**Background**

A supplier to photo-booth builders wants a desktop robot arm that draws a visitor's portrait with a pen on a card while the visitor watches. The builders stand the set (arm, pen tool and card holder) on the counters of their own booths. They can't bolt it down, and their staff are not technicians.

**Goals**

- Draw upright-penned portraits of at least 80 × 110 mm on cards of 102 × 152 mm.
- Hold at least 30 cards of 0.3 mm, with the top one always at the same height.
- Press the pen with 0.5 to 1.5 N. A closed line must meet within 0.3 mm.
- Carry other tools of up to 0.5 kg at a reach of 380 mm from the base's axis, and turn 100° to either side.
- Move each axis at 100° per second.
- Let staff teach positions by leading the arm by hand, and change the tool without tools.

**Constraints**

- Pens have barrels of 8 to 13 mm.
- The booth supplies 12 V and 84 W. Each tool needs five electrical lines.
- The parked set fits a counter area of 550 × 230 mm and a height of 360 mm.
- It weighs at most 4 kg without cards, and must not tip with the full load at full reach.
- It works indoors, eight hours a day, with no lubrication by the user.
- Volume is 1000 sets a year. The set should cost no more than 400 euros to make.
- The maker is a small precision-engineering shop. It can't pay for a mould for any piece longer than 200 mm, and it assembles by hand at the bench.

# The design

**What the card and the heavy tool ask**

I put the card's centre 267 mm in front of the base's axis. Its near edge is then 191 mm away and its far corners 347 mm. Drawing loads the arm with about 1 N, but any play shows as a gap in a line. The strength case is the 0.5 kg tool at 380 mm. As nothing is bolted down, it is the tipping case too.

**An upright pen without a wrist motor**

A gantry over the card would be stiff, but can't serve stations beside it. A plain jointed arm with motors at elbow and wrist can, but must lift them. With 0.22 kg motors, the shoulder would need 1.8 N·m for the tool (0.5 × 9.81 × 0.363) and about as much for the arm.

So both arm motors sit at the shoulder, and two parallelograms keep the wrist level. The tool then only translates, and loads the shoulder as if it hung from the wrist pin. I allow 0.24 kg for the upper arm and 0.26 kg for forearm and wrist:

- Shoulder, arm level: 9.81 × (0.76 × 0.15 + 0.24 × 0.075) = 1.3 N·m.
- Forearm, level: 9.81 × (0.60 × 0.15 + 0.16 × 0.075) = 1.0 N·m.

Both links are 150 mm long. The controller keeps them 28° to 132° apart, away from the crank's dead points. The shoulder stands 17 mm ahead of the base's axis and the pen 99.5 mm ahead of the wrist pin, so the pen works from 189 to 390 mm. Links of 140 mm would stop at 372 mm.

**One gear train for three joints**

A worm can't be led by hand, and strain-wave gears don't suit the cost aim. A single spur stage of 13.3:1 with an 18-tooth pinion of module 0.5 needs a 120 mm wheel, in a turret 63 mm high. I use two stages, 18:45 and 18:96, on all axes.

A bought 42 mm stepper of 0.28 N·m gives 0.28 × 13.3 × 0.92 = 3.4 N·m at the joint, or 2.6 N·m at three quarters of its holding torque. That is twice the shoulder's static load. At 100°/s the motor turns at 222 rpm. Swinging the 0.5 kg tool at full reach up to speed in 0.1 s takes 0.5 × 0.38² × 17.5 = 1.3 N·m at the base, and the arm itself adds a little.

Pinions are steel, intermediate wheels brass, and output wheels 7075 aluminium. All are hobbed, which needs no special tooling at 1000 a year.

Over the card the arm leans forward, so its weight holds the shoulder's and forearm's teeth on one flank. Nothing does that at the base. There, 0.08 mm of play as cut, at a pitch radius of 24 mm, would become 0.9 mm at the card's centre. Both base stages therefore have a thin sprung second wheel. Three springs of 7 N at 19.5 mm give 0.4 N·m at the output.

**The turret**

The yoke holds both drives in its cheeks. Milled from solid, it would start as a 1.6 kg block, and a pressure die costs too much at this volume. It is a gravity die casting in A356 with machined seats, drafted 1° outside and 2° in its gear cases. One milled motor plate, with seats for either hand, serves both cheeks.

The output wheel in each cheek has a hub in a 20 × 27 × 4 mm bearing. The right hub carries the upper arm and the left one the crank. A third such bearing and the crank's axle join them across the arm.

The turret turns on a hollow 6061 spindle in two 30 × 42 × 7 mm bearings, 24.4 mm apart. The full load tilts it with about 2.7 N·m, so each bearing takes some 110 N.

**Links and pivots**

The links are milled from 6061, as dies for so many shapes would not pay. The passive pivots use bought flanged bearings of 4 × 9 × 4 mm in pairs; only the drive rod has a single 4 × 11 × 4 mm bearing in each eye.

The forearm's rod works on a 21 mm crank. With the links at 28°, its lever shrinks to 9.9 mm, and peak torque loads it with 345 N. Its 4 × 5 mm section buckles at about 800 N. The forearm is split lengthwise, so that its head can close round the upper arm and its tail round the rod.

**Pen and tool socket**

The pen slides 5 mm on a bought preloaded ball guide. Two springs and the slide's weight give an estimated 0.8 N. Facing 120° grooves clamp the barrels. From 8 to 13 mm the pen's axis moves forward by 2.9 mm, which the controller must correct.

The tool socket is moulded in glass-filled nylon. An acetal latch with a 15° wedge draws the tool home, and two rubber cords press its spigot into a corner against rocking. A button releases it.

**Cards, and a base that must not tip**

Two springs lift the stack against four corner tabs, with about 2.5 N on the top card. That exceeds the pen's force, so the card stays up. The box, its rim and the lift plate are ABS mouldings.

On its own 128 mm foot the arm would fall over: with the tool sideways, the centre of mass lies about 95 mm from the axis, and the foot ends at 64 mm. Foot and box are therefore screwed to one plate of 490 × 199 mm. Even cut in three, it has one piece of more than 200 mm, too long for a mould, so it is printed in PETG as three interlocking honeycombs. Each seam has the foot or the box screwed across it.

**Covers, leads and assembly**

Shell, neck ring, pods and wrist cover are ABS mouldings with 0.6° to 1° of draft. The foot is laser-cut aluminium.

The turret's leads rise through the spindle's lined 12 mm bore. The five-core tool lead climbs inside the rear link, arches over the elbow and runs down the front link to five contacts.

The base is built round its bearing housing and closed by the foot. Lead loops let the foot lie 80 mm below while it is plugged in. The yoke follows. The upper arm, with crank and rod inside, stands in it while the hubs enter from both sides. Then come the rear link, gears, motors, forearm and wrist. For new cards, the box's rim pulls off.

**Check against the brief**

- Portrait size: met; 88 × 120 mm is free between the tabs.
- Cards: number met, 12 / 0.3 = 40. That the springs hold the last one up as well as the first is to be tested.
- Pen force: to be tested; estimated at 0.8 N.
- Closing of a line: to be tested. Above 0.4 N·m the base's springs give way, so drawing must accelerate gently. Behind upright, the shoulder's teeth change flank.
- Reach: met; 390 mm by geometry, limited to 380 mm.
- Turning: met, 110° each way.
- Payload: torque met, 1.3 of 2.6 N·m; the latch's hold on a 0.5 kg tool is to be tested.
- Tipping: missed once a hand leans on the tool. I estimate about 17 mm of margin sideways, so heavy tools must swing slowly, which is to be tested. A hand's 33 × 17 / 282 = 2 N on the tool would lift the rim, so the set needs side feet that swing out for use. To bear 10 N they must stand (33 × 81 + 10 × 380) / 43 = 151 mm from the axis; how their pivots hold in the printed plate has to be worked out.
- Speed: to be tested for motor torque at 222 rpm.
- Leading by hand: to be tested, and missed as to a power failure. Gears that turn backwards, without brakes, also let the arm sink when power is cut, so the controller parks it first. In a power failure, or when the rocker switch is used as a stop, it can't, so both arm motors need brakes that close without current. Each must hold at least 1.3 / 13.3 = 0.1 N·m on a second shaft end; which 12 V brake does that in the length that the pods can gain has to be worked out.
- Tool change and five lines: met; a button frees the tool, and five cores reach its contacts.
- Barrels: met, 8 to 13 mm; at 13 mm the thumbscrews keep 19 − 5.5 − 8.7 = 4.8 mm of thread.
- Supply: limit met; a 5 A fuse limits the set to 60 W. Tool and rear port may take 2 × 2 × 12 = 48 W of it, so whether the rest suffices for the motors, the touchscreen and open brakes must be worked out, or the ports' share cut.
- Parked size: to be checked with brakes and folded feet; as drawn, 490 × 199 mm and 324 mm high. The motor pods span 179 mm, so within 230 mm each can grow by 25 mm for its brake; a folded foot has 15 mm on either side.
- Mass: to be checked with feet, brakes and elbow guard; I estimate 3.0 kg as drawn, which leaves 1.0 kg for them.
- Eight-hour duty: to be tested. Bearings are shielded and the teeth greased at assembly.
- Mould length: met; the longest moulding is the 158 mm box, and the one piece over 200 mm is printed.
- Cost: not costed; all pieces must be priced against the 400 euros before release, with the time for 3000 plate prints a year. Equal gear trains, the shared motor plate and the printed base serve it; brakes, side feet and a guard at the elbow add to it.

One weakness remains in software: each axis's full travel is safe only while the controller ties shoulder and forearm together. A leading hand can override that and be caught between the links, so the links also stop each other. At 27° the lower edge of the forearm's head meets the upper arm's front, which leaves 31 mm for a hand 100 mm from the elbow; with more room in the head, they would close to 24°. At 143° the bosses on the forearm's tail meet the upper arm's rear edges. Beside the elbow the links can still nip a finger, so a label on each elbow plate tells staff to lead the arm by its tool. A label alone doesn't close that gap, so a guard over it has to be worked out.

The model that follows has no side feet, brakes or elbow guard yet; all must be made, and tested before release together with the stops between the links and the labels.

design.py (build123d, millimetres) builds the pieces and their assembly, and ends with product, the parts list, where each made piece names the folder of its shop programs. Its other words: bodies: what moves as one, the first standing still; joins: how the copies of a body hold; joints: a tree, each at 0 in the pose drawn; after: joints that move first; holds_by: the pair that keeps a setting, or hand, or load; stops: copies that meet at the end of a range; loops: pins that close a linkage; couples: gears, screws, belts and cables; springs: their two ends; cables: drawn only; order: each copy with the way it comes from, and how far; show: about six seconds of the product at work; comes_out: pulls right out; yearly: how many are made in a year; spec: the ratings, loads, sizes and flows of such a product; aside: pushed off its place meanwhile; drives: what moves each axis; tools: tool points with their payload. Part 1 of 4:

FILE: design.py
"""Desktop portrait drawing arm: a three-axis linkage arm with its pen module, positioning plate and sprung card box."""
import functools
import math
from typing import NamedTuple

from build123d import *


PITCH = {2: 0.4, 2.5: 0.45, 3: 0.5, 4: 0.7}  # ISO metric coarse threads
DRAFT = 0.6  # of the mouldings
DOWEL_SLOT_W, DOWEL_SLOT_DEPTH, DOWEL_FLOAT, DOWEL_PLAY = 3.02, 5.5, 0.6, 0.03  # play each way along a dowel's slot, and in the round hole of a dowel that only clocks
PRESS, FIT, SLIP = 0.02, 0.01, 0.006  # interference of wheels and pins, that of bearing rings, and the play of a journal that slips into its ring


class Bore(NamedTuple):
    """A hole from its mouth inward: drill, ream, tap, flat (flat-bottomed) or seat (flat-bottomed, to a fit)."""
    d: float
    depth: float
    how: str = "drill"
    sink: float = 0  # diameter of a 90 degree countersink or lead-in
    seat: tuple = ()  # counterbore: diameter, depth
    blind: bool = False

    @property
    def pilot(self):
        """Diameter and depth of the drill that goes before a tap or reamer."""
        d, past = (self.d - PITCH[self.d], 3 * PITCH[self.d]) if self.how == "tap" else (self.d - 0.2, 0.7)
        return d, self.depth + past * self.blind


def countersunk(m, depth):
    """Clearance hole for an ISO 10642 screw."""
    return Bore({2.5: 2.9, 3: 3.4, 4: 4.5}[m], depth, sink=2.24 * m)


def tapped(m, depth, blind=True):
    return Bore(m, depth, "tap", blind=blind)


def pressed(d, depth, how="ream", blind=False, tight=PRESS):
    """Takes a bought pin, with a lead-in."""
    return Bore(d - tight, depth, how, d + 0.6, blind=blind)


bearing_seat = functools.partial(pressed, tight=FIT)


class Split(NamedTuple):
    """A scissor gear: a thin lash wheel turns on the wheel's boss, and springs set its teeth against the pinion's other flank."""
    teeth: int
    width: float
    boss: float  # its diameter
    arm: float  # from the axis to the springs
    springs: int


def polar(r, angle, centre=(0, 0)):
    return centre[0] + r * math.cos(math.radians(angle)), centre[1] + r * math.sin(math.radians(angle))


def corners(x, y):
    return [(x, y), (-x, y), (-x, -y), (x, -y)]


# ---- Skeleton: pairs are (y, z), and the arm points to -y
SHOULDER = (-17, 130)
LINK = 150  # upper arm, forearm and the three links that run beside them
LEAN, DROP = -3, 40  # upper arm forward of upright, forearm below level
FRONT_PIVOT, REAR_PIVOT = (-23, 30.5), (32, 22.5)  # sides of the two levelling parallelograms
CRANK_R = 21
BASE_RANGE, LEAN_RANGE, DROP_RANGE = (-110, 110), (-20, 90), (0, 85)

# ---- Ball bearings: bore, outside, width
B683, B684, B694, B698, B6704, B6806 = (3, 7, 3), (4, 9, 4), (4, 11, 4), (8, 19, 6), (20, 27, 4), (30, 42, 7)
FLANGE_D, FLANGE_T = 10.3, 1  # of the F684
PIN_D, BOSS_D, PIN_EDGE = B684[0], 7, 0.3  # a boss touches the inner ring only

# ---- Reducer, of one ratio on all three axes; heights run from the motor's face toward the joint
MODULE, BACKLASH, END_FLOAT = 0.5, 0.04, 0.1
PINION_TEETH, MIDDLE_TEETH, OUTPUT_TEETH = 18, 45, 96
FIRST_CENTRES, SECOND_CENTRES = MODULE * (PINION_TEETH + MIDDLE_TEETH) / 2, MODULE * (PINION_TEETH + OUTPUT_TEETH) / 2
RATIO = MIDDLE_TEETH * OUTPUT_TEETH / PINION_TEETH**2
GEAR_W, PLATE_T, STAGE_1, STAGE_2, GEAR_ROOM = 5, 5, 5.5, 11.5, 21
PILOT_D, WHEEL_PCD = 17, 24.5
WHEEL_SCREWS = [polar(WHEEL_PCD / 2, a) for a in (45, 135, 225, 315)]
LASH_T, LASH_ROOM, LASH_PLAY, LASH_PIN = 1.5, 1.6, 0.06, (2.5, 4)
LASH_SPRING_D, LASH_SPRING_L, LASH_WIND, LASH_POCKET = 2.5, 6, 2.4, (2.8, 2.7)  # pocket: width, depth
BASE_SPLIT, MIDDLE_SPLIT = Split(OUTPUT_TEETH, GEAR_W, 34, 19.5, 3), Split(MIDDLE_TEETH, GEAR_W - LASH_ROOM, 7, 6, 2)  # no weight preloads the base, so both its stages are sprung: 0.4 N m at the spindle
LASH_SHIM, WAVE_T = (42, 30, 0.5), 1
MOTOR_W, MOTOR_L, MOTOR_PILOT, MOTOR_SHAFT, MOTOR_SHAFT_L, MOTOR_FLAT, PINION_PLAY = 42.3, 34, 22, 5, 11, 4.5, 0.03  # NEMA 17
MOTOR_SCREWS = corners(15.5, 15.5)  # NEMA 17
MOTOR_HOLE, MOTOR_SEAT = countersunk(3, PLATE_T), Bore(MOTOR_PILOT + 0.1, PLATE_T, "flat")
SMALL_SEAT, SMALL_RELIEF = bearing_seat(B683[1], B683[2], "seat"), Bore(5, B683[2] + 0.8, "flat")
MAGNET_D, MAGNET_T, MAGNET_SUNK = 6, 2.5, 1  # in aluminium, on the axis: 59 mT at the chip, which needs 40
RING_D, RING_BORE, RING_T, RING_Z, RING_SENSOR = 25, 15, 5, 4.7, 17  # the base's chip lies beside its ring, in the middle plane: 125 mT radial, 45 mT tangential
BOARD_T = 1.6
SENSOR_W, SENSOR_Y, SENSOR_SCREWS = 22, (-3, 13), [(-8, 9), (8, 9)]  # the chip is the origin
SENSOR_HOLE = tapped(2, PLATE_T, False)


def middle_axis(motor_distance):
    """The intermediate shaft, along and across the line from the joint's axis to the motor's."""
    along = (SECOND_CENTRES**2 - FIRST_CENTRES**2 + motor_distance**2) / (2 * motor_distance)
    return along, math.sqrt(SECOND_CENTRES**2 - along**2)


# ---- Positioning plate
PAD_D, PAD_T, TABLE_TOP = 10, 1.5, 10  # foam pads of 2, squeezed into their recesses, so that the plate lies on the table out to its rim
CELL, CELL_WALL, CELL_TURN, FIRST_CELL, SEAM, BLUNT = 28.3, 2.5, 16.4, (-55, 99), 0.1, 1.2
CELL_ROWS = {0: (0, 3), 1: (0, 6), 2: (-1, 7), 3: (-2, 9), 4: (-2, 11), 5: (-3, 13), 6: (-2, 12), 7: (0, 11), 8: (4, 10), 9: (7, 10)}  # first and last cell of each row
MIDDLE_FROM = {1: 4, 2: 4, 3: 4, 4: 3, 5: 2, 6: 1, 7: 1, 8: 4}  # three prints: the foot is screwed across the first seam and the box across the second
FRONT_FROM = {4: 10, 5: 9, 6: 8, 7: 7, 8: 7, 9: 7}
RECESS_PLAY, BOX_FLOOR, BED_TURN, INSERT_BOSS = 0.4, 4, 90, 16  # the middle print lies across the printer's bed
PAD_CELLS = [(2, 1), (-1, 4), (4, 2), (1, 5), (11, 6), (9, 8)]  # filled cells under the foot and the box
AIR_WAYS, AIR_WAY_W, AIR_WAY_H = {2: (-1, 3), 3: (-1.4, 4.2), 4: (0, 3.4)}, 10, 3.6  # they follow rows of cells under the foot's inlets, from one place in the row to another

# ---- Card box
BOX_W, BOX_L, BOX_H, BOX_WALL, BOX_Y = 108, 158, 80, 2.4, -267  # at the top; the room takes 102 x 152 cards
BOX_BOTTOM, RIM_H, RIM_LAP, RIM_SKIRT, RIM_PLAY, TAB_R, TAB_T, SLIT, SILL_RAMP = 2, 8, 3.2, 1.2, 0.2, 21, 2, 0.6, (1.3, 1)
BOX_DRAWN = (BOX_H - RIM_H) * math.tan(math.radians(DRAFT))  # each wall stands so much further in at the floor
BOX_SCREWS = corners(38, 62)
SNAP_Y, SNAP_W, SNAP_T, SNAP_L, SNAP_PLAY, SNAP_BAR, SNAP_WINDOW = 62, 12, 1.2, 13, 0.2, 2, (6, 4)  # four arms hold the rim, which is pulled off to load cards
SNAP_CATCH, SNAP_LEAD, SNAP_HOLD = 0.55, 25, 45  # depth, and the angles of the ramps that lead in and hold
CARD_W, CARD_L, STACK = 102, 152, 12  # 4 x 6 in cards
LIFT_T, LIFT_PLAY, LIFT_RIB, LIFT_SPIGOT, BOX_SPIGOT = 2, 0.8, (5, 1.4, 6), 4, 22  # rib: inset, width, height
LIFT_SPRINGS, LIFT_SPRING_D, LIFT_WIRE = [(0, -42), (0, 42)], 52, 1.4
LIFT_Z = BOX_H - TAB_T - STACK - LIFT_T
LIFT_SPRING_L = LIFT_Z - BOX_BOTTOM
LIFT_TRAVEL = LIFT_SPRING_L - LIFT_SPIGOT - BOX_SPIGOT

# ---- Base
FOOT_W, FOOT_L, FOOT_T, FOOT_R, FOOT_SCREWS = 128, 134, 3, 7, corners(57, 60)
INLETS, INLET_W, INLET_ROWS = range(-24, 25, 8), 5, [(-54, -4), (2, 52)]  # air comes in under the motor and the board
BASE_W, BASE_L, BASE_H, BASE_R, WALL, LEDGE_T = 113, 121, 68, 18, 2.2, 1.8  # at the foot
DECK_T, DECK_RIM, DECK_PLAY = 2, 2, 0.2
NOTCH_FOOT, NOTCH_HEAD, NOTCH_H, PANEL_INSET = -3, 12, 16.5, 0.6
SHELL_SCREWS, PANEL_SCREWS, SHELL_BOSS_D = [(-51, -36), (51, -36)], [(-51, 38), (51, 38)], 7.4
INSERT_D, INSERT_DEPTH, BOSS_FLOOR = 4.04, 7, 1.6  # tapered holes for M3 heat-set inserts
SWITCH_AT, SWITCH_CUT = (-24, 30), (19.2, 12.9)  # rocker switch in the rear wall
VENTS, VENT_H, VENT_W = [(x, 36) for x in range(2, 33, 5)], 22, 2
BOARD_W, BOARD_Y, BOARD_SCREWS, STANDOFF_L, STANDOFF_D = 82, (-3, 57), [(-36.5, 1.5), (36.5, 1.5), (-36.5, 52), (36.5, 52)], 6, 4.2
JACK_X, USB_X, PORT_X = -25, (-10, 4), 22  # sockets at the rear
PILLAR_L, PILLAR_AF, PILLARS = 35, 7, [(35, -48), (47, 18), (-47, 18), (-35, -48)]
CHASSIS_Z = TABLE_TOP + PILLAR_L
BASE_MOTOR = (0, -33)
BASE_MIDDLE = (middle_axis(-BASE_MOTOR[1])[1], -middle_axis(-BASE_MOTOR[1])[0])
SPINDLE_BORE, SPINDLE_MOUTH, LINER_L = 13, 1.4, 51
HOUSING_D, HOUSING_TUBE_D, HOUSING_ROOM_D, HOUSING_BORE, HOUSING_FLANGE, HOUSING_H = 70, 48, 52, 39, 21, 46
HOUSING_Z, BOLT_R, LOWER_SEAT = CHASSIS_Z + PLATE_T, 30.5, STAGE_2 + GEAR_W + LASH_ROOM + LASH_SHIM[2] + WAVE_T - PLATE_T
HOUSING_SCREWS, HOUSING_DOWELS = [polar(BOLT_R, a) for a in (90, 210, 335)], [polar(BOLT_R, a) for a in (30, 150)]
NECK_SCREWS = [polar(BOLT_R, a) for a in (0, 120, 240)]
HOUSING_HOLE, NECK_HOLE, DOWEL_HOLE = tapped(4, 9), tapped(3, 6), pressed(3, 6, blind=True)
NECK_D, NECK_SPIGOT, NECK_FLOOR, NECK_SEAM, NECK_GAP = 78, 72, 3, 97, 0.5
STOP_R, STOP_LUGS, LUG_T, LUG_SPAN = 33, 120, 2.4, 18  # the stop pin meets a lug just past each end of the range; each lug is a hollow box over so many degrees
TURNTABLE_T, TURNTABLE_SCREWS = 5.5, [(x, y) for y in (29, -22) for x in (9, -9)]  # the front pair lies under the upper arm's hub

# ---- Turret; sketches on its sides are (y, height above the shoulder axis)
YOKE_W, YOKE_L, YOKE_H, YOKE_R, YOKE_EDGE = 102, 92, 63, 17, 1.5
SLOT_W, SLOT_FLOOR, SLOT_R, SLOT_EDGE = 36, -18, 5.5, 1.5
MOTOR_FACE, MOTOR_Y = 50, 7.5
CHEEK_MIDDLE = (SHOULDER[0] + middle_axis(MOTOR_Y - SHOULDER[0])[0], middle_axis(MOTOR_Y - SHOULDER[0])[1])
WALL_X, WEB_X = MOTOR_FACE - GEAR_ROOM, 22  # bearing wall, and the web behind its bays
CAST_DRAFT, CORE_DRAFT, CAST_FILLET = 1, 2, 2  # of the yoke's casting, outside and in its gear cases
YOKE_RIM, PLATE_PLAY = 2.5, 0.05
PLATE_SCREWS, POD_SCREWS = corners(36, 21.5), [(38.5, -10), (38.5, 10)]
PLATE_HOLE, PLATE_THREAD, POD_THREAD = countersunk(3, PLATE_T), tapped(3, 7), tapped(3, PLATE_T, False)
LEAD_Y, LEAD_Z, LEAD_NOTCH, GROOVE_W, GROOVE_DEPTH, SENSOR_WINDOW = -18.5, 24.2, (-1, 11), 5.4, 2.6, -35  # the leads pass the wheel on the motor plate's outer side, in grooves that the pod covers
CHANNEL_W, CHANNEL_TOP, GROMMET_AT, GROMMET_D = 13, -20.5, (0, 18), 11  # cable ways in the floor
TURRET_SCREW_SEAT = Bore(6, 3, "flat")
STUD_X, STUD_HEAD, STUD_GRIP = 25, (9, 1.5), 3.5  # the rear link's two studs
HUB_BEARING, HUB_SHOULDER_D, HUB_LIP_D, HUB_BOLT_R, AXLE_D = GEAR_ROOM + WAVE_T, 22.5, 24.5, 7, 9  # each output wheel has a hub that runs in its cheek
HUB_SCREWS, HUB_DOWEL, HUB_SCREW_SEAT = [polar(HUB_BOLT_R, a) for a in (0, 120, 240)], polar(HUB_BOLT_R, 180), (6, 4)
HUB_SPIGOT_L, AXLE_OUT = 5, 6.5
POD_END, POD_FLANGE_T, POD_W, POD_R, POD_WALL, POD_DRAFT = 89.5, 1.8, 48.4, 10.4, 1.6, 1  # width and corner at the flange
POD_CROWN, POD_BORDER, POD_EDGE, POD_BLEND = 2.8, 8.2, 2, 1.2  # the end is a pillow that rises over its border
STEP_Y, STEP_H, STEP_R, STEP_KNEE, STEP_ROUND = (-31, 27.5), 55.4, 16, 56.5, 6  # the rounded step at the flange; y from the motor's axis
RIB_H, RIB_ROOT, RIB_KNEE, RIB_TIP, RIB_EDGE = 21, -34, (-30, 83), (-23, 86), 2  # (y from the motor's axis, x)
FLUTE_PITCH, FLUTE_W, FLUTE_DEPTH = 5, 0.8, 0.5  # fine grooves round the pod's end

# ---- Upper arm and the links behind it
ARM_HALF, ARM_CORE, ARM_PAD, ARM_ROOM, HUB_R, ARM_EDGE = 15.5, 10.5, 14.5, 7.5, 17, 1.5
ARM_WEB, ARM_WEB_END, HUB_WEB, HUB_WALL, NEST_X = -13, 134, -10, 2.5, -9  # the crank lies between the hub's wall and the bearing in its left side
TRIM_T, TRIM_TIP, TRIM_TIP_R, TRIM_FLANK = 1.5, 119.5, 5.5, 29
TRIM_SCREW_X, TRIM_SCREW_Z, TRIM_POCKET, TRIM_POCKET_X, TRIM_LUG = 11.7, 76, (24, 20, 96), 9.5, (4.6, 4)
TRIM_SCREW_HOLE = Bore(2.2, 4, seat=(4, 1.6))
EYE_HOLE = functools.partial(bearing_seat, B684[1])
CRANK_X, CRANK_HUB_R, CRANK_PIN_THREAD = (-7.1, -2.4), 11, 4
NEST_WALL, CRANK_NEST_TOP = NEST_X - 0.1, CRANK_HUB_R + 3.5
HUB_STEP = (14, 5)  # (y, z) of a step in the arm's hub, which the crank pin's head swings past
ROD_T, ROD_W, ROD_EYE_R, EYE_R = 4, 5, 7.2, 6
REAR_HALF, REAR_ROOM, REAR_FRONT, REAR_BACK, REAR_WEB, REAR_WEB_Z = 14.5, 11.5, -2.5, 5, 3, (9, 127)
CLIPS, CLIP_W, CLIP_T, CLIP_R, CLIP_BACK, CLIP_LEG = (18, 68, 118), 5, 0.5, 0.8, 1.6, 7
CLIP_HALF, CLIP_SPLAY = REAR_ROOM - 0.25, 6  # a clip's back enters the channel freely; its legs stand open by this angle, and spring
RIBBON_D = 1.2

# ---- Elbow, forearm and front link
ELBOW_X, ELBOW_T, ELBOW_BEVEL, ELBOW_HUB_R, ELBOW_DISC, ELBOW_STEP = 16.3, 3.5, 1.2, 10, 0.5, 0.8
ELBOW_ARC, ELBOW_BORDER, BORDER_TURN = (-11, -64.5, 100), 2.7, (64, 89)  # the top edge, and the sunk border along it
LABEL, LABEL_T, LABEL_AT = (28, 14), 0.2, (2, 20)  # on the flat between the elbow plate's pivots
LONG_PIN, SHORT_PIN, PIN_THREAD, COLLAR_D = 34, 29, tapped(2.5, 7), 6
HEAD_X, HEAD_ROOM, BAR_X, HEAD_R = 15, 12, 10.5, 15
BULGE_X, BULGE_SWEEP = 6.5, 78  # the sides round in from there through this angle
SCOOP_END, SCOOP_R, SCOOP_SLOPE = -65, 90, 2  # the head is scooped down to the bar, which it meets at this slope
HUMP, HUMP_R = (-15, 19.5), 7.5
# The forearm's outline at its seam and on its flat cheek, as circles (y, z, r): tail, lip, dip, hump, hollow, shoulder, tip, belly, hub
FORE_SEAM = [(CRANK_R, 0, 5), (-2, 20.3, 2.2), (-6.7, 26.4, -3.2), (*HUMP, HUMP_R), (-28, 24.2, -5), (-37, 14, 8), (-LINK, 0, 6.2), (-44, -4.3, -14), (0, 0, HEAD_R)]
FORE_CHEEK = [(CRANK_R, 0, 4.4), (-2, 19.3, 1.2), (-7.2, 23.4, -3.6), (*HUMP, 3.4), (-27.5, 23.5, -7.5), (-37, 11, 5.5), (-LINK, 0, 2.5), (-44, -4.3, -15.2), (0, 0, HEAD_R - 1.5)]
TIP_X = BAR_X - 0.4  # spot faces for the wrist's bearings
FORE_SCREWS, FORE_DOWEL, FORE_SEAT_X = [HUMP, (-77, 10.8), (-131, 2.8)], (-104, 6.8), 5
KNEE, LINK_HALF, FRONT_T, FRONT_EYE_R, COVER_T, TONGUE_HALF, TONGUE_L, FRONT_SLOT = (-35, 16), 12, 7.4, 5.5, 1.2, 4, 7.5, (16, -6.5, -140)
COVER_FROM, COVER_NOTCH, COVER_RIBS = -3, 13, (-66, -101)
LINK_WEBS, LINK_WEB_L, LINK_WEB_DROP = (-50, -85, -120), 5, 1.3  # they carry the tool lead, so far under the link's centre line

# ---- Wrist; sketches are (y, z) from the forearm's pin
WRIST_X, WRIST_ROOM, EAR_X, EAR_ROOM, EAR_R, EAR_EDGE = 14.5, 12, 17, 5.3, 5.75, 0.6
WRIST_REAR, WRIST_FRONT, WRIST_BOTTOM, WRIST_TOP, WRIST_SILL = 5, -55, -7, 31.5, 6.5
WRIST_SCREW, WRIST_KNOB = (-34, 24.5), (-28, 13.5)
SOCKET_SCREWS, COVER_SCREW = [(x, z) for x in (-8.5, 8.5) for z in (2, 17)], (4, -50.5)  # (x, z) and (x, y)
TOOL_HALF, TOOL_BOTTOM, TOOL_TOP, COVER_HALF, COVER_END, COVER_RISE = 16, -8.5, 42.5, 17.5, -64, -43
TOOL_FACE, HOOD_END, HOOD_KNEE = -75, -47, -59
SPIGOT_W, SPIGOT_TALL, SPIGOT_L, SPIGOT_PLAY = 25, 40, 6, 0.15  # the keyed tool face
CATCH_Z, CATCH_D, CATCH_NECK, CATCH_SEAT, CATCH_COLLAR = 9, 7.5, 3, 4, 5.5  # the module's latch stud
LATCH_Y, LATCH_T, LATCH_W, LATCH_TOP, LATCH_TRAVEL, LATCH_RESERVE, LATCH_PLAY = -62, 3, 11.5, 15.5, 1.8, 0.8, 0.02
WEDGE, WEDGE_T = 15, 2.4  # the latch's slope, which draws the module home and locks itself, and its thickness under the stud's rim
LATCH_SPRING_L, LATCH_WIRE, BUTTON_W, BUTTON_END = 8, 0.4, 8, -11
CONTACT_Z, CONTACT_W, CONTACT_H, CONTACT_SUNK, CONTACT_SCREWS = 31.5, 23, 9, 5, [(-8.5, 0), (8.5, 0)]  # five tool contacts; a module that is offered upside down meets the floor below them
CONTACT_STROKE, RELIEF_W, RELIEF_Z, RELIEF_DEPTH = 1, 14, (12.3, 35), 2.5  # the pins stand so far into a tool's face; the pen module has a pocket there
TOOL_MIDDLE = (TOOL_BOTTOM + TOOL_TOP) / 2
CORD_D, CORD_L, CORD_SUNK, CORD_Y = 2, 8, 0.3, -71.8  # two rubber cords press the spigot into the far corner of its recess, so the pen can't rock

# ---- Pen module
MODULE_FRONT, WINDOW_W, WINDOW_Z, WINDOW_BACK, MODULE_EDGE, SPIGOT_EDGE = -87, 25.4, (0.5, 34.5), -76.5, 1, 0.6
GUIDE_X, GUIDE_Y, GUIDE_D, GUIDE_L, GUIDE_SUNK, PEN_TRAVEL = 8.8, -81, 4, 45, 3, 5  # the rods only keep the springs straight
RAIL_W, RAIL_H, RAIL_Z, RAIL_SCREWS = 5, 3.7, (1, 33), [(0, 15.5), (0, 30.5)]  # miniature ball guide, size 5
CARRIAGE_W, CARRIAGE_L, CARRIAGE_Y, CARRIAGE_PITCH, CARRIAGE_THREAD = 12, 16, (WINDOW_BACK - 1.5, WINDOW_BACK - 6), 8, 1.5  # the same guide's carriage
SLIDE_W, SLIDE_H, SLIDE_FRONT, SLIDE_EDGE, BAR_Y = 24, 18, -97, 0.4, (-102, -107.5)
PEN_Y, PEN_D, PEN_TIP, VEE = -99.5, 9.8, -52.5, 120
THUMB_X, THUMB_D, THUMB_T, THUMB_COLLAR, THUMB_L = 8.7, 9.5, 2.7, (5, 1.8), 19  # for barrels of 8 to 13
CLAMP_Z, THUMB_THREAD = WINDOW_Z[0] + SLIDE_H / 2, tapped(3, 11)
PEN_SPRING_L, FINE_WIRE = WINDOW_Z[1] - WINDOW_Z[0] - SLIDE_H, 0.3


# ---- Sketch and feature helpers
def band(*circles):
    """The face inside a band laid anticlockwise round circles (x, y, r); r < 0 is a hollow, r = 0 a sharp corner."""
    pairs = list(zip(circles, circles[1:] + circles[:1]))
    ways = [math.degrees(math.atan2(b[1] - a[1], b[0] - a[0]) - math.acos((a[2] - b[2]) / math.dist(a[:2], b[:2]))) for a, b in pairs]
    edges = []
    for (a, b), before, way in zip(pairs, ways[-1:] + ways, ways):
        sweep = (way - before) % 360 if a[2] > 0 else -((before - way) % 360)
        if a[2]:
            edges.append(Edge.make_three_point_arc(*(polar(a[2], before + f * sweep, a) for f in (0, 0.5, 1))))
        edges.append(Edge.make_line(polar(a[2], way, a), polar(b[2], way, b)))
    return Face(Wire(edges))


def rounded(*points):
    """A polygon, anticlockwise, through corners (x, y) or (x, y, fillet radius)."""
    circles = []
    for a, b, c in zip(points[-1:] + points[:-1], points, points[1:] + points[:1]):
        corner = Vector(*b[:2])
        u, v = (Vector(*a[:2]) - corner).normalized(), (Vector(*c[:2]) - corner).normalized()
        r = b[2] if len(b) > 2 else 0
        centre = corner + (u + v) * (r / abs(v.cross(u).Z)) if r else corner
        circles.append((centre.X, centre.Y, math.copysign(r, v.cross(u).Z)))
    return band(*circles)


def oblong(x0, x1, y0, y1, r=0):
    (x0, x1), (y0, y1) = sorted((x0, x1)), sorted((y0, y1))
    return rounded((x0, y0, r), (x1, y0, r), (x1, y1, r), (x0, y1, r))


def square(w, h, r=0, at=(0, 0)):
    return oblong(at[0] - w / 2, at[0] + w / 2, at[1] - h / 2, at[1] + h / 2, r)


def disc(d, at=(0, 0)):
    return Face(Wire.make_circle(d / 2, Plane((at[0], at[1], 0))))


def slot(at, toward, d):
    """Takes the second dowel of a pair: it fits across the line to the first, and has play along it."""
    way = math.degrees(math.atan2(toward[1] - at[1], toward[0] - at[0]))
    return band((*polar(DOWEL_FLOAT, way, at), d / 2), (*polar(-DOWEL_FLOAT, way, at), d / 2))


def pad(plane, start, end, *faces, mode=Mode.ADD):
    """Extrudes faces that are sketched on a plane, from one distance along its normal to another."""
    for face in faces:
        extrude(plane.offset(start) * face, abs(end - start), dir=plane.z_dir * math.copysign(1, end - start), mode=mode)


cut = functools.partial(pad, mode=Mode.SUBTRACT)
keep = functools.partial(pad, mode=Mode.INTERSECT)
TOP, SIDE, FRONT = Plane.XY, Plane.YZ, Plane(origin=(0, 0, 0), x_dir=(1, 0, 0), z_dir=(0, -1, 0))  # FRONT: (x, z), distances along -y


def drawn_in(depth, angle=DRAFT):
    return depth * math.tan(math.radians(angle))


def taper(plane, start, end, *faces, angle=DRAFT, mode=Mode.ADD):
    """Like pad, with walls that lean in by an angle on the way, or out by a negative one."""
    way = plane.z_dir * math.copysign(1, end - start)
    for face in faces:
        prism = Solid.extrude(plane.offset(start) * face, way * abs(end - start))
        walls = [f for f in prism.faces() if abs(f.normal_at().dot(way)) < 0.01]
        add(prism.draft(walls, Plane(plane.offset(start).origin, z_dir=way), angle), mode=mode)


core_out = functools.partial(taper, mode=Mode.SUBTRACT)


def spin(profile, place=Location(), mode=Mode.ADD):
    """Revolves a profile of (radius, z) about the z axis of a place."""
    face = place * Face(Wire.make_polygon([(r, 0, z) for r, z in profile]))
    revolve(face, Axis.Z.located(place), mode=mode)


def holes(plane, level, way, points, bore):
    """Holes whose mouths lie at a level along the plane's normal, going in along it (way 1) or against it (way -1)."""
    r = bore.d / 2
    wall = [(bore.seat[0] / 2, 0), (bore.seat[0] / 2, bore.seat[1]), (r, bore.seat[1])] if bore.seat else [(bore.sink / 2, 0), (r, bore.sink / 2 - r)] if bore.sink else [(r, 0)]
    wall += [(r, bore.depth)]
    if bore.blind:
        wall += [(bore.pilot[0] / 2, bore.depth), (bore.pilot[0] / 2, bore.pilot[1])]
    for point in points:
        spin([(0, 0), *wall, (0, wall[-1][1])], on(plane, level, way, point), Mode.SUBTRACT)


def on(plane, level, way, point=(0, 0)):
    """The place at a point of a plane and a level along its normal, with z along (1) or against (-1) that normal."""
    return Plane(plane.from_local_coords((point[0], point[1], level)), plane.x_dir, plane.z_dir * way).location


def rim_at(part, axis, level):
    """The outer edges of the flat faces that lie at a level along an axis."""
    faces = [f for f in part.faces().filter_by(axis) if abs(f.center().dot(axis.direction) - level) < 1e-4]
    return [e for f in faces for e in f.outer_wire().edges()]


def gear_outline(teeth):
    """Involute spur teeth of 20 degrees, the first one on +x."""
    pitch = MODULE * teeth / 2
    base, tip, root = pitch * math.cos(math.radians(20)), pitch + MODULE, pitch - 1.25 * MODULE
    involute = lambda r: math.degrees(math.tan(a := math.acos(min(base / r, 1))) - a)
    half = lambda r: 90 / teeth - math.degrees(BACKLASH / 2 / pitch) + involute(pitch) - involute(r)
    edges = []
    for k in range(teeth):
        middle = 360 * k / teeth
        up, down = ([polar(r, middle + side * half(r)) for r in (root, pitch, tip)] for side in (-1, 1))
        edges += [Edge.make_three_point_arc(*up), Edge.make_line(up[-1], down[-1]), Edge.make_three_point_arc(*down[::-1]), Edge.make_line(down[0], polar(root, middle + 360 / teeth - half(root)))]
    return Face(Wire(edges))


def tip_radius(teeth):
    return MODULE * (teeth + 2) / 2


# ---- Positioning plate and card box
NEIGHBOURS = [(1, 0), (0, 1), (-1, 1), (-1, 0), (0, -1), (1, -1)]


def cell_centre(i, j):
    return polar(j * CELL, 330 - CELL_TURN, polar(i * CELL, 270 - CELL_TURN, FIRST_CELL))


def cell_owner(i, j):
    if j in CELL_ROWS and CELL_ROWS[j][0] <= i <= CELL_ROWS[j][1]:
        return "front" if i >= FRONT_FROM.get(j, math.inf) else "middle" if i >= MIDDLE_FROM.get(j, math.inf) else "rear"


def hexagon(cell, moved):
    """A cell whose six sides are each moved outward by their own amount."""
    centre, points = cell_centre(*cell), []
    for k in range(6):
        a, b, way = CELL / 2 + moved[k], CELL / 2 + moved[(k + 1) % 6], 270 - CELL_TURN + 60 * k
        points.append(polar((2 * b - a) / math.sqrt(3), way + 90, polar(a, way, centre)))
    return Face(Wire.make_polygon(points))


def blunt(opening):
    """Where a frame cuts a cell, the pointed corners are cut off."""
    points, kept = [edge.position_at(0) for edge in opening.outer_wire().order_edges()], []
    for a, b, c in zip(points[-1:] + points[:-1], points, points[1:] + points[:1]):
        half = math.radians((a - b).get_angle(c - b) / 2)
        kept += [b + (p - b) * min(BLUNT / 2 / math.sin(half) / (p - b).length, 0.45) for p in (a, c)] if half < math.radians(40) else [b]
    return Face(Wire.make_polygon(kept))


BOX_INSERTS = [(x, BOX_Y + y) for x, y in BOX_SCREWS]


def honeycomb(name, bed=TOP):
    """One print of the positioning plate: cells, and its part of the framed recesses for the foot and the box."""
    cells = [(i, j) for j, (first, last) in CELL_ROWS.items() for i in range(first, last + 1)]
    mine = [c for c in cells if cell_owner(*c) == name]
    beside = lambda c: [cell_owner(c[0] + i, c[1] + j) for i, j in NEIGHBOURS]
    recesses, frames = ([square(w + 2 * more, l + 2 * more, 0, (0, y)) for w, l, y in ((FOOT_W, FOOT_L, 0), (BOX_W - 2 * BOX_DRAWN, BOX_L - 2 * BOX_DRAWN, BOX_Y))] for more in (RECESS_PLAY, RECESS_PLAY + CELL_WALL))
    with BuildSketch() as plan:
        add([hexagon(c, [CELL_WALL / 2 if o is None else 0.01 if o == name else -SEAM for o in beside(c)]) for c in mine] + frames)
        others = [c for c in cells if cell_owner(*c) != name and name in beside(c)]  # a frame ends where another print begins
        add([hexagon(c, [SEAM if o == name else CELL_WALL for o in beside(c)]) for c in others], mode=Mode.SUBTRACT)
    with BuildSketch() as openings:
        add([hexagon(c, [-CELL_WALL / 2 if o in (None, name) else -CELL_WALL for o in beside(c)]) for c in mine if c not in PAD_CELLS])
        add([frame - recess for frame, recess in zip(frames, recesses)] + [square(INSERT_BOSS, INSERT_BOSS, 0, p) for p in FOOT_SCREWS + BOX_INSERTS], mode=Mode.SUBTRACT)
    with BuildPart() as part:
        pad(bed, 0, TABLE_TOP, next(f for f in plan.faces() if f.is_inside(cell_centre(*mine[0]))))
        extrude(Sketch([bed * blunt(f) for f in openings.faces() if f.area > max(8, BLUNT / 2 * f.outer_wire().length)]), TABLE_TOP, dir=(0, 0, 1), mode=Mode.SUBTRACT)
        for recess, floor, inserts, m in zip(recesses, (TABLE_TOP - FOOT_T, BOX_FLOOR), (FOOT_SCREWS, BOX_INSERTS), (4, 3)):
            cut(bed, floor, TABLE_TOP, recess)
            holes(bed, floor, -1, inserts, Bore(m + 1, floor))  # for heat-set inserts
        cut(bed, 0, AIR_WAY_H, *(Pos(*cell_centre(0, j)) * Rot(0, 0, 270 - CELL_TURN) * oblong(a * CELL, b * CELL, -AIR_WAY_W / 2, AIR_WAY_W / 2) for j, (a, b) in AIR_WAYS.items()))
        cut(bed, 0, PAD_T, *(disc(PAD_D + 1, cell_centre(*c)) for c in PAD_CELLS))
    return part.part


def make_rear_plate():
    return honeycomb("rear")


def make_middle_plate():
    return honeycomb("middle", TOP.rotated((0, 0, -BED_TURN)))


def make_front_plate():
    return honeycomb("front")


def box_plan(inset, r=0):
    return square(BOX_W - 2 * inset, BOX_L - 2 * inset, r)


def spring_spigots(start, end):
    """A thin ring inside each spring's end, blended into the floor that it stands on."""
    r, lean, way = LIFT_SPRING_D / 2 - LIFT_WIRE - 0.7, drawn_in(abs(end - start)), 1 if end > start else -1
    outside = [(r + 1, start - way), (r + 1, start), (r, start, 0.6), (r - lean, end)]
    inside = [(r - 1.6 + lean, end), (r - 1.6, start, 0.6), (r - 2.6, start), (r - 2.6, start - way)]
    for at in LIFT_SPRINGS:
        revolve(Pos(*at) * (FRONT * rounded(*(outside + inside)[::way])), Axis.Z.located(Pos(*at)))


SNAPS, SNAP_X = [Rot(0, 0, turn) * Pos(0, y) for turn in (0, 180) for y in (SNAP_Y, -SNAP_Y)], BOX_W / 2 - BOX_WALL
SNAP_FLOOR = BOX_H - RIM_H - SNAP_L - 2


def snap_skin(z):
    """The back of the recess that takes an arm of the rim."""
    return SNAP_X + SNAP_T + SNAP_PLAY - drawn_in(BOX_H - RIM_H - z)


def snap_bump():
    """Seen along the wall: a lead-in above, and the ramp that holds below."""
    skin, proud = snap_skin(BOX_H - RIM_H), SNAP_PLAY + SNAP_CATCH
    hold, lead_in = (math.tan(math.radians(angle)) for angle in (SNAP_HOLD, SNAP_LEAD))
    foot = BOX_H - RIM_H - SNAP_L + SNAP_BAR - SNAP_PLAY / hold
    crest = foot + proud / hold
    return rounded((skin + 0.3, foot - 0.3 / hold), (skin + 0.3, crest + 0.6 + (proud + 0.3) / lead_in), (skin - proud, crest + 0.6), (skin - proud, crest))


def make_card_box():
    top = BOX_H - RIM_H
    with BuildPart() as part:
        taper(TOP, top, 0, box_plan(0))
        pad(TOP, top, top + RIM_LAP - 0.2, box_plan(RIM_SKIRT + RIM_PLAY) - box_plan(BOX_WALL, 0.9))  # tongue for the rim
        core_out(TOP, top, BOX_BOTTOM + BOX_WALL, box_plan(BOX_WALL, 0.9))
        with BuildPart(mode=Mode.SUBTRACT) as cove:
            taper(TOP, top, BOX_BOTTOM, box_plan(BOX_WALL, BOX_WALL))
            fillet(rim_at(cove, Axis.Z, BOX_BOTTOM), BOX_WALL / 2)
        for at in SNAPS:  # a recess for each of the rim's arms, and the bump that it catches under
            recess = at * oblong(SNAP_X - 2, SNAP_X + SNAP_T + SNAP_PLAY, -SNAP_W / 2 - 0.4, SNAP_W / 2 + 0.4)
            cut(TOP, top, BOX_H, recess)
            core_out(TOP, top, SNAP_FLOOR, recess)
            pad(Plane(at * FRONT.location), 0.5 - SNAP_WINDOW[0] / 2, SNAP_WINDOW[0] / 2 - 0.5, snap_bump())
        spring_spigots(BOX_BOTTOM, BOX_BOTTOM + BOX_SPIGOT)
        holes(TOP, BOX_BOTTOM, -1, BOX_SCREWS, Bore(3.4, BOX_BOTTOM))
    return part.part


SILL, SILL_HALF = RIM_H - TAB_T - SLIT, BOX_W / 2 - TAB_R - 0.6


def make_box_rim():
    inside = BOX_WALL - BOX_L / 2
    with BuildPart() as part:
        taper(TOP, 0, RIM_H, box_plan(0))
        core_out(TOP, 0, RIM_LAP, box_plan(RIM_SKIRT))
        core_out(TOP, RIM_LAP, RIM_H, box_plan(BOX_WALL))
        # The top card is drawn out here; the ramp between the tabs lifts its edge if the finger has pressed the stack down
        cut(TOP, SILL, RIM_H, oblong(-SNAP_X, SNAP_X, -BOX_L, inside + 1))
        cut(TOP, RIM_LAP, SILL, *(oblong(s * SILL_HALF, s * SNAP_X, RIM_SKIRT + 0.1 - BOX_L / 2, inside + 1) for s in (1, -1)))
        cut(SIDE, -SILL_HALF, SILL_HALF, rounded((inside - SILL_RAMP[0], SILL), (inside + SILL_RAMP[0], SILL - 2 * SILL_RAMP[1]), (inside + SILL_RAMP[0], SILL)))
        with BuildPart(mode=Mode.PRIVATE) as tabs:
            taper(TOP, 0, RIM_H, box_plan(0))
            keep(TOP, RIM_H - TAB_T, RIM_H, Sketch([disc(2 * TAB_R, p) for p in corners(BOX_W / 2, BOX_L / 2)]))
        add(tabs.part)
        for at in SNAPS:
            taper(TOP, RIM_H, -SNAP_L, at * oblong(SNAP_X - 0.3, SNAP_X + SNAP_T + 0.1, -SNAP_W / 2, SNAP_W / 2))
            taper(TOP, RIM_LAP + 0.5, 0, at * oblong(SNAP_X + 0.5, BOX_W / 2 - 0.5, 0.1 - SNAP_W / 2, SNAP_W / 2 - 0.1))
            cut(Plane(at * SIDE.location), SNAP_X - 1, BOX_W, square(*SNAP_WINDOW, 0, (0, SNAP_BAR + SNAP_WINDOW[1] / 2 - SNAP_L)))
    return part.part


def make_lift_plate():
    """Only its thin edge meets the walls, so it tilts freely and can't wedge."""
    edge, (inset, width, height) = BOX_WALL + LIFT_PLAY, LIFT_RIB
    with BuildPart() as part:
        pad(TOP, 0, LIFT_T, square(BOX_W - 2 * edge, BOX_L - 2 * edge, 3))
        taper(TOP, 0, -height, box_plan(edge + inset, 3 + width) - box_plan(edge + inset + width, 3))
        spring_spigots(0, -LIFT_SPIGOT)
    return part.part


def tube(d, bore, length):
    with BuildPart() as part:
        spin([(bore / 2, 0), (d / 2, 0), (d / 2, length), (bore / 2, length)])
    return part.part


def make_lift_spring():
    return tube(LIFT_SPRING_D, LIFT_SPRING_D - 2 * LIFT_WIRE, LIFT_SPRING_L)


# ---- Base
def base_plan(inset):
    return square(BASE_W - 2 * inset, BASE_L - 2 * inset, BASE_R - inset)


def base_notch(less=0):
    return rounded((NOTCH_FOOT + 1.5 * less, 0), (BASE_L, 0), (BASE_L, NOTCH_H - less), (NOTCH_HEAD + less / 2, NOTCH_H - less, 4))


def make_foot_plate():
    with BuildPart() as part:
        pad(TOP, 0, FOOT_T, square(FOOT_W, FOOT_L, FOOT_R))
        cut(TOP, 0, FOOT_T, *(oblong(x - INLET_W / 2, x + INLET_W / 2, *ends, 1.5) for x in INLETS for ends in INLET_ROWS))
        holes(TOP, FOOT_T, -1, FOOT_SCREWS, countersunk(4, FOOT_T))
        holes(TOP, 0, 1, PILLARS, countersunk(4, FOOT_T))
        holes(TOP, 0, 1, SHELL_SCREWS + PANEL_SCREWS, countersunk(3, FOOT_T))
        holes(TOP, 0, 1, BOARD_SCREWS, Bore(STANDOFF_D, FOOT_T))  # for self-clinching standoffs
    return part.part


def boss_plan(x, y, wall):
    """A screw boss, blended into the side wall whose inside lies so far from the middle."""
    r, s, blend = SHELL_BOSS_D / 2, math.copysign(1, x), 1.8
    root, hollow = s * (wall + 0.5), s * (wall + 0.1 - blend)
    return band(*[(hollow, y - r - blend, -blend), (root, y - r - blend, 0), (root, y + r + blend, 0), (hollow, y + r + blend, -blend), (x, y, r)][::int(s)])


def make_base_shell():
    ledge = BASE_H - DECK_T - LEDGE_T
    with BuildPart() as part:
        taper(TOP, 0, BASE_H, base_plan(0))
        fillet(rim_at(part, Axis.Z, BASE_H), 1.2)
        core_out(TOP, 0, ledge, base_plan(WALL))
        fillet(rim_at(part, Axis.Z, ledge), 1)
        cut(TOP, BASE_H - DECK_T, BASE_H, base_plan(drawn_in(BASE_H) + DECK_RIM))
        # The bosses run up to the ledge, and are cored from under the deck
        taper(TOP, 0, ledge + 1, *(boss_plan(*p, BASE_W / 2 - WALL) for p in SHELL_SCREWS), angle=-DRAFT)
        core_out(TOP, INSERT_DEPTH + BOSS_FLOOR, BASE_H, *(disc(INSERT_D + 0.2, p) for p in SHELL_SCREWS), angle=-DRAFT)
        core_out(TOP, 0, INSERT_DEPTH, *(disc(INSERT_D, p) for p in SHELL_SCREWS))
        cut(TOP, 0, BASE_H, disc(NECK_SPIGOT + 0.4))
        cut(SIDE, -BASE_W, BASE_W, base_notch())
        cut(FRONT, -BASE_L / 2 + 2 * WALL, -BASE_L, square(*SWITCH_CUT, 0, SWITCH_AT), *(square(VENT_W, VENT_H, 0.9, p) for p in VENTS))
    return part.part


def make_socket_panel():
    board_top = STANDOFF_L - FOOT_T + BOARD_T
    with BuildPart() as part:
        taper(TOP, 0, NOTCH_H, base_plan(PANEL_INSET) - base_plan(PANEL_INSET + WALL))
        keep(SIDE, -BASE_W, BASE_W, base_notch(0.2))
        taper(TOP, 0, INSERT_DEPTH + BOSS_FLOOR, *(boss_plan(*p, BASE_W / 2 - PANEL_INSET - WALL) for p in PANEL_SCREWS))
        core_out(TOP, 0, INSERT_DEPTH, *(disc(INSERT_D, p) for p in PANEL_SCREWS))
        openings = [disc(8, (JACK_X, board_top + 6.5)), *(square(12.4, 6.6, 3, (x, board_top + 1.7)) for x in USB_X), square(15, 7, 1, (PORT_X, board_top + 2.6))]
        cut(FRONT, -BASE_L / 2 + 3 * WALL, -BASE_L, *openings)  # 5.5 x 2.1 supply jack, two USB-C, 12-pin motor port
    return part.part


def make_deck():
    with BuildPart() as part:
        pad(TOP, 0, DECK_T, base_plan(drawn_in(BASE_H) + DECK_RIM + DECK_PLAY) - disc(NECK_SPIGOT + 0.4))
    return part.part


def make_neck_ring():
    deck, top, r, spigot = TABLE_TOP + BASE_H - HOUSING_Z - HOUSING_FLANGE, NECK_SEAM - NECK_GAP - HOUSING_Z - HOUSING_FLANGE, NECK_D / 2, NECK_SPIGOT / 2
    hub, low, high = HOUSING_TUBE_D / 2 + 0.2, drawn_in(deck), drawn_in(top - deck)
    outside = [(hub, 0), (spigot - low, 0, 1), (spigot, deck), (r - high, deck), (r, top)]
    inside = [(r - WALL, top), (r - WALL - high, deck + WALL, WALL / 2), (spigot - WALL, deck + WALL, WALL / 2), (spigot - WALL - low, NECK_FLOOR, 0.5), (hub, NECK_FLOOR)]
    with BuildPart() as part:
        revolve(FRONT * rounded(*outside, *inside), Axis.Z)
        for side in (-1, 1):  # a stop lug: the rib that the pin meets, a wall behind it along the pin's path, and a second rib
            at = Rot(0, 0, -90 + side * STOP_LUGS)
            with BuildSketch(mode=Mode.PRIVATE) as brace:
                SlotArc(Edge.make_three_point_arc(*(polar(STOP_R, side * LUG_SPAN * f) for f in (0, 0.5, 1))), LUG_T)
            with BuildPart() as rib:
                taper(TOP, 1, top, at * oblong(STOP_R - 2.5, r, -2 * side, (LUG_T - 2) * side), at * brace.face(), at * Rot(0, 0, side * LUG_SPAN) * oblong(STOP_R - 1, r, -LUG_T / 2, LUG_T / 2))
                spin([(0, 0), (spigot - 1, 0), (spigot - 1, deck + 1), (r - 1, deck + 1), (r - 1, top), (0, top)], mode=Mode.INTERSECT)
        holes(TOP, NECK_FLOOR, -1, NECK_SCREWS, Bore(3.4, NECK_FLOOR))
    return part.part


def motor_seat(plane, motor, middles, sensor_screws):
    """What a motor plate of any axis carries; its motor face is at 0."""
    holes(plane, 0, 1, [motor], MOTOR_SEAT)
    holes(plane, PLATE_T, -1, [(motor[0] + x, motor[1] + y) for x, y in MOTOR_SCREWS], MOTOR_HOLE)
    holes(plane, PLATE_T, -1, middles, SMALL_SEAT)
    holes(plane, PLATE_T, -1, middles, SMALL_RELIEF)
    holes(plane, PLATE_T, -1, sensor_screws, SENSOR_HOLE)


BASE_SENSOR_SCREWS = [(-RING_SENSOR - y, x) for x, y in SENSOR_SCREWS]


def make_chassis():
    with BuildPart() as part:
        pad(TOP, 0, PLATE_T, band((*PILLARS[0], 7), (62, -22, -27), (*PILLARS[1], 6), (0, 0, HOUSING_D / 2 + 1), (*PILLARS[2], 6), (-62, -22, -27), (*PILLARS[3], 7)))
        motor_seat(TOP, BASE_MOTOR, [BASE_MIDDLE], BASE_SENSOR_SCREWS)
        cut(TOP, 0, PLATE_T, disc(RING_D + 3))  # the leads go down through it
        holes(TOP, 0, 1, PILLARS + HOUSING_SCREWS, Bore(4.5, PLATE_T))
        holes(TOP, PLATE_T, -1, HOUSING_DOWELS[:1], Bore(3, PLATE_T, "ream", sink=3.6))
        cut(TOP, 0, PLATE_T, slot(*HOUSING_DOWELS[::-1], DOWEL_SLOT_W))
    return part.part

def housing_profile():
    """Outside from the top down, and inside from the bottom up."""
    seat, bore, room = (B6806[1] - FIT) / 2, HOUSING_BORE / 2, HOUSING_ROOM_D / 2
    outside = [(HOUSING_TUBE_D / 2 - 0.5, HOUSING_H), (HOUSING_TUBE_D / 2, HOUSING_H - 0.5), (HOUSING_TUBE_D / 2, HOUSING_FLANGE), (HOUSING_D / 2, HOUSING_FLANGE), (HOUSING_D / 2, 0)]
    lower = [(room, 0), (room, LOWER_SEAT), (seat + 0.5, LOWER_SEAT), (seat, LOWER_SEAT + 0.5), (seat, LOWER_SEAT + B6806[2]), (bore, LOWER_SEAT + B6806[2])]
    upper = [(bore, HOUSING_H - B6806[2]), (seat, HOUSING_H - B6806[2]), (seat, HOUSING_H - 0.5), (seat + 0.5, HOUSING_H)]
    return outside, lower, upper


def make_bearing_housing():
    outside, lower, upper = housing_profile()
    room = GEAR_ROOM - PLATE_T
    with BuildPart() as part:
        spin(outside + lower + upper)
        cut(TOP, 0, STAGE_2 - PLATE_T, band((*BASE_MOTOR, 12), (*BASE_MIDDLE, tip_radius(MIDDLE_TEETH) + 0.7)))  # window for the first stage
        cut(TOP, 0, STAGE_2 - PLATE_T, oblong(-HOUSING_D, 0, -SENSOR_W / 2 - 0.5, SENSOR_W / 2 + 0.5))  # and one for the sensor
        holes(TOP, STAGE_2 - PLATE_T, 1, [BASE_MIDDLE], Bore(2 * tip_radius(PINION_TEETH) + 1.4, GEAR_ROOM - STAGE_2, "flat"))
        holes(TOP, room, 1, [BASE_MIDDLE], SMALL_SEAT)
        holes(TOP, room, 1, [BASE_MIDDLE], SMALL_RELIEF)
        holes(TOP, 0, 1, HOUSING_SCREWS, HOUSING_HOLE)
        holes(TOP, 0, 1, HOUSING_DOWELS, DOWEL_HOLE)
        holes(TOP, HOUSING_FLANGE, -1, NECK_SCREWS, NECK_HOLE)
    return part.part


WHEEL_BACK = STAGE_2 + GEAR_W + LASH_ROOM
SPINDLE_FOOT, SPINDLE_END = CHASSIS_Z + WHEEL_BACK - NECK_SEAM, CHASSIS_Z + RING_Z - NECK_SEAM  # the face for the wheel, and the end, from the turntable's underside
SPINDLE_THREAD, TURNTABLE_THREAD, STOP_HOLE = tapped(3, 8), tapped(3, TURNTABLE_T, False), pressed(3, TURNTABLE_T)


def spindle_profile():
    """The outside, from the magnet's seat up to the turntable's top."""
    pilot, shank, shoulder = PILOT_D / 2 - 0.01, B6806[0] / 2 - 0.01, HOUSING_Z + HOUSING_H - NECK_SEAM
    ring, step = RING_BORE / 2 - 0.04, SPINDLE_END + RING_T
    wheel = [(ring - 0.3, SPINDLE_END), (ring, SPINDLE_END + 0.3), (ring, step), (pilot - 0.4, step), (pilot, step + 0.4), (pilot, SPINDLE_FOOT), (shank - 0.5, SPINDLE_FOOT), (shank, SPINDLE_FOOT + 0.5)]
    return wheel + [(shank, shoulder), (shank + 1.5, shoulder), (shank + 1.5, 0), (NECK_D / 2, 0), (NECK_D / 2, TURNTABLE_T)]


def make_spindle():
    with BuildPart() as part:
        spin(spindle_profile() + [(SPINDLE_BORE / 2 + SPINDLE_MOUTH, TURNTABLE_T), (SPINDLE_BORE / 2, TURNTABLE_T - SPINDLE_MOUTH), (SPINDLE_BORE / 2, SPINDLE_END)])
        holes(TOP, SPINDLE_FOOT, 1, WHEEL_SCREWS, SPINDLE_THREAD)
        holes(TOP, TURNTABLE_T, -1, TURNTABLE_SCREWS, TURNTABLE_THREAD)
        holes(TOP, TURNTABLE_T, -1, [(0, -STOP_R)], STOP_HOLE)
    return part.part


def circuit_board(outline, screws, hole):
    with BuildPart() as part:
        pad(TOP, 0, BOARD_T, outline)
        holes(TOP, 0, 1, screws, Bore(hole, BOARD_T))
    return part.part


def make_controller_board():
    return circuit_board(oblong(-BOARD_W / 2, BOARD_W / 2, *BOARD_Y), BOARD_SCREWS, 3.2)


def make_sensor_board():
    return circuit_board(oblong(-SENSOR_W / 2, SENSOR_W / 2, *SENSOR_Y), SENSOR_SCREWS, 2.2)


def make_contact_board():
    return circuit_board(square(CONTACT_W, CONTACT_H), CONTACT_SCREWS, 2.2)


# ---- Reducer
def gear(teeth, bore, width=GEAR_W):
    pad(TOP, 0, width, gear_outline(teeth))
    holes(TOP, width, -1, [(0, 0)], Bore(bore, width, sink=bore + 0.6))


def shaft_section(play=0):
    """The motor's shaft, with its flat toward +x."""
    return disc(MOTOR_SHAFT + play) & oblong(-MOTOR_SHAFT, MOTOR_FLAT - (MOTOR_SHAFT - play) / 2, -MOTOR_SHAFT, MOTOR_SHAFT)


PINION_HOLE = Bore(2 * MOTOR_FLAT - MOTOR_SHAFT, GEAR_W, sink=MOTOR_SHAFT + 0.6)


def make_motor_pinion():
    """It slips onto the shaft as far as the flat goes, and retaining compound fills the play."""
    with BuildPart() as part:
        pad(TOP, 0, GEAR_W, gear_outline(PINION_TEETH))
        holes(TOP, 0, 1, [(0, 0)], PINION_HOLE)
        cut(TOP, 0, GEAR_W, shaft_section(PINION_PLAY))
    return part.part


def make_middle_wheel():
    """Of shoulder and elbow, where the arm's weight keeps the teeth on one flank."""
    with BuildPart() as part:
        gear(MIDDLE_TEETH, MOTOR_SHAFT)
    return part.part


def spring_turns(split):
    return [Rot(0, 0, 360 * k / split.springs) for k in range(split.springs)]


def lash_pin(split):
    return split.arm, (LASH_SPRING_L + LASH_PIN[0]) / 2


def lash_pins(split):
    return [tuple((turn * Pos(*lash_pin(split))).position)[:2] for turn in spring_turns(split)]


def spring_pockets(split):
    """Each holds a spring, and runs on in an arc to where the lash wheel's pin lies before the spring is wound."""
    pin, r = lash_pin(split), LASH_POCKET[0] / 2
    radius, start = math.hypot(*pin), math.degrees(math.atan2(pin[1], pin[0]))
    seat = split.arm, math.sqrt(r**2 - (LASH_SPRING_D / 2) ** 2) - LASH_SPRING_L / 2
    with BuildSketch() as pocket:
        add(band((*seat, r), (*pin, r)))
        SlotArc(Edge.make_three_point_arc(*(polar(radius, start + math.degrees(f * LASH_WIND / radius)) for f in (0, 0.5, 1))), 2 * r)
    return [turn * pocket.face() for turn in spring_turns(split)]


def split_wheel(split, bore, screws=()):
    high = split.width + LASH_ROOM
    with BuildPart() as part:
        pad(TOP, 0, split.width, gear_outline(split.teeth))
        pad(TOP, split.width, high, disc(split.boss))
        holes(TOP, high, -1, [(0, 0)], Bore(bore, high, sink=bore + 0.6))
        cut(TOP, split.width, split.width - LASH_POCKET[1], *spring_pockets(split))
        holes(TOP, 0, 1, screws, countersunk(3, high))
    return part.part


def lash_wheel(split):
    with BuildPart() as part:
        gear(split.teeth, split.boss + LASH_PLAY, LASH_T)
        holes(TOP, LASH_T, -1, lash_pins(split), pressed(LASH_PIN[0], LASH_T))
    return part.part


def make_base_wheel():
    return split_wheel(BASE_SPLIT, PILOT_D, WHEEL_SCREWS)


def make_lash_wheel():
    return lash_wheel(BASE_SPLIT)


def make_base_middle_wheel():
    return split_wheel(MIDDLE_SPLIT, MOTOR_SHAFT)


def make_middle_lash_wheel():
    return lash_wheel(MIDDLE_SPLIT)


def make_lash_spring():
    return tube(LASH_SPRING_D, LASH_SPRING_D - 2 * LATCH_WIRE, LASH_SPRING_L)


PINION_Z = (STAGE_1 + GEAR_W, WHEEL_BACK + 0.4)


def pinion_shaft_profile(blank):
    """From the motor plate's bearing to the far one; blank is the radius at the teeth."""
    journal, seat, neck, start, end = (B683[0] - SLIP) / 2, (MOTOR_SHAFT + PRESS) / 2, 2.1, PLATE_T - B683[2], GEAR_ROOM + B683[2]
    near = [(journal - 0.3, start), (journal, start + 0.3), (journal, PLATE_T + END_FLOAT / 2), (neck, PLATE_T + END_FLOAT / 2), (seat, STAGE_1), (seat, PINION_Z[0]), (blank, PINION_Z[0])]
    return near, [(blank, PINION_Z[1]), (neck, PINION_Z[1]), (neck, GEAR_ROOM - END_FLOAT / 2), (journal, GEAR_ROOM - END_FLOAT / 2), (journal, end - 0.3), (journal - 0.3, end)]


def make_pinion_shaft():
    near, far = pinion_shaft_profile(3)
    with BuildPart() as part:
        spin([(0, near[0][1]), *near, *far, (0, far[-1][1])])
        pad(TOP, *PINION_Z, gear_outline(PINION_TEETH))
    return part.part


MAGNET_SEAT = Bore(MAGNET_D + 0.1, MAGNET_SUNK, "flat")
RIGHT_HUB, LEFT_HUB = (HUB_BEARING, MOTOR_FACE - ARM_PAD), (GEAR_ROOM, MOTOR_FACE + NEST_X)  # a hub's shoulder and its end


def hub_profile(shoulder, end):
    """From the end of a wheel's hub back to its teeth."""
    journal = (B6704[0] - FIT) / 2
    return [(journal - 0.8, end), (journal, end - 0.8), (journal, shoulder), (HUB_SHOULDER_D / 2, shoulder), (HUB_SHOULDER_D / 2, STAGE_2 + GEAR_W)]


def spigot_profile():
    r, end = (AXLE_D - FIT) / 2, RIGHT_HUB[1] + HUB_SPIGOT_L
    return [(r - 1, end), (r, end - 1), (r, RIGHT_HUB[1])]


def hub_wheel(hub, pilot):
    """It slips through its cheek's bearing, a pilot centres the link on it and a dowel clocks it, and three screws from outside draw both together."""
    profile = pilot + hub_profile(*hub)
    pad(TOP, STAGE_2, STAGE_2 + GEAR_W, gear_outline(OUTPUT_TEETH))
    spin([(0, profile[0][1]), *profile, (0, profile[-1][1])])
    holes(TOP, STAGE_2, 1, HUB_SCREWS, Bore(3.4, hub[1] - STAGE_2, seat=HUB_SCREW_SEAT))
    holes(TOP, STAGE_2, 1, [(0, 0)], MAGNET_SEAT)
    holes(TOP, hub[1], -1, [HUB_DOWEL], DOWEL_HOLE)


def make_shoulder_wheel():
    with BuildPart() as part:
        hub_wheel(RIGHT_HUB, spigot_profile())
    return part.part


AXLE_SEAT = Bore(AXLE_D, AXLE_OUT + 0.5, "ream", sink=AXLE_D + 0.6, blind=True)


def make_elbow_wheel():
    with BuildPart() as part:
        hub_wheel(LEFT_HUB, [])
        holes(TOP, LEFT_HUB[1], -1, [(0, 0)], AXLE_SEAT)
    return part.part


def turned(profile):
    """A solid of revolution, from its outside."""
    with BuildPart() as part:
        spin([(0, profile[0][1]), *profile, (0, profile[-1][1])])
    return part.part


def crank_axle_profile():
    """Along x: the pilot for the elbow wheel, the seat in the crank, and the journal in the arm's right side."""
    r, journal, start, end = (AXLE_D - FIT) / 2, (B698[0] - SLIP) / 2, NEST_X - AXLE_OUT, HUB_WALL + B698[2]
    return [(r - 1, start), (r, start + 1), (r, HUB_WALL), (journal, HUB_WALL), (journal, end - 0.6), (journal - 0.6, end)]


def make_crank_axle():
    return turned(crank_axle_profile())


def link_stud_profile():
    """Along x: journal, guide, press seat and head. The journal has entered its bearing before the seat grips."""
    journal, guide, seat, face = (PIN_D - FIT) / 2, BOSS_D / 2 - 0.02, (BOSS_D + PRESS) / 2, REAR_HALF + FLANGE_T + END_FLOAT / 2
    nose = [(journal - 0.5, REAR_ROOM), (journal, REAR_ROOM + 0.5), (journal, face), (guide - 0.3, face), (guide, face + 0.3), (guide, STUD_X - STUD_GRIP)]
    return nose + [(seat, STUD_X - STUD_GRIP + 0.3), (seat, STUD_X), (STUD_HEAD[0] / 2, STUD_X), (STUD_HEAD[0] / 2, STUD_X + STUD_HEAD[1])]


def make_link_stud():
    return turned(link_stud_profile())


# ---- Turret
def yoke_side(inset=0):
    return square(YOKE_L - 2 * inset, YOKE_H - 2 * inset, YOKE_R - inset)


YOKE_PARTING = YOKE_R - YOKE_H / 2
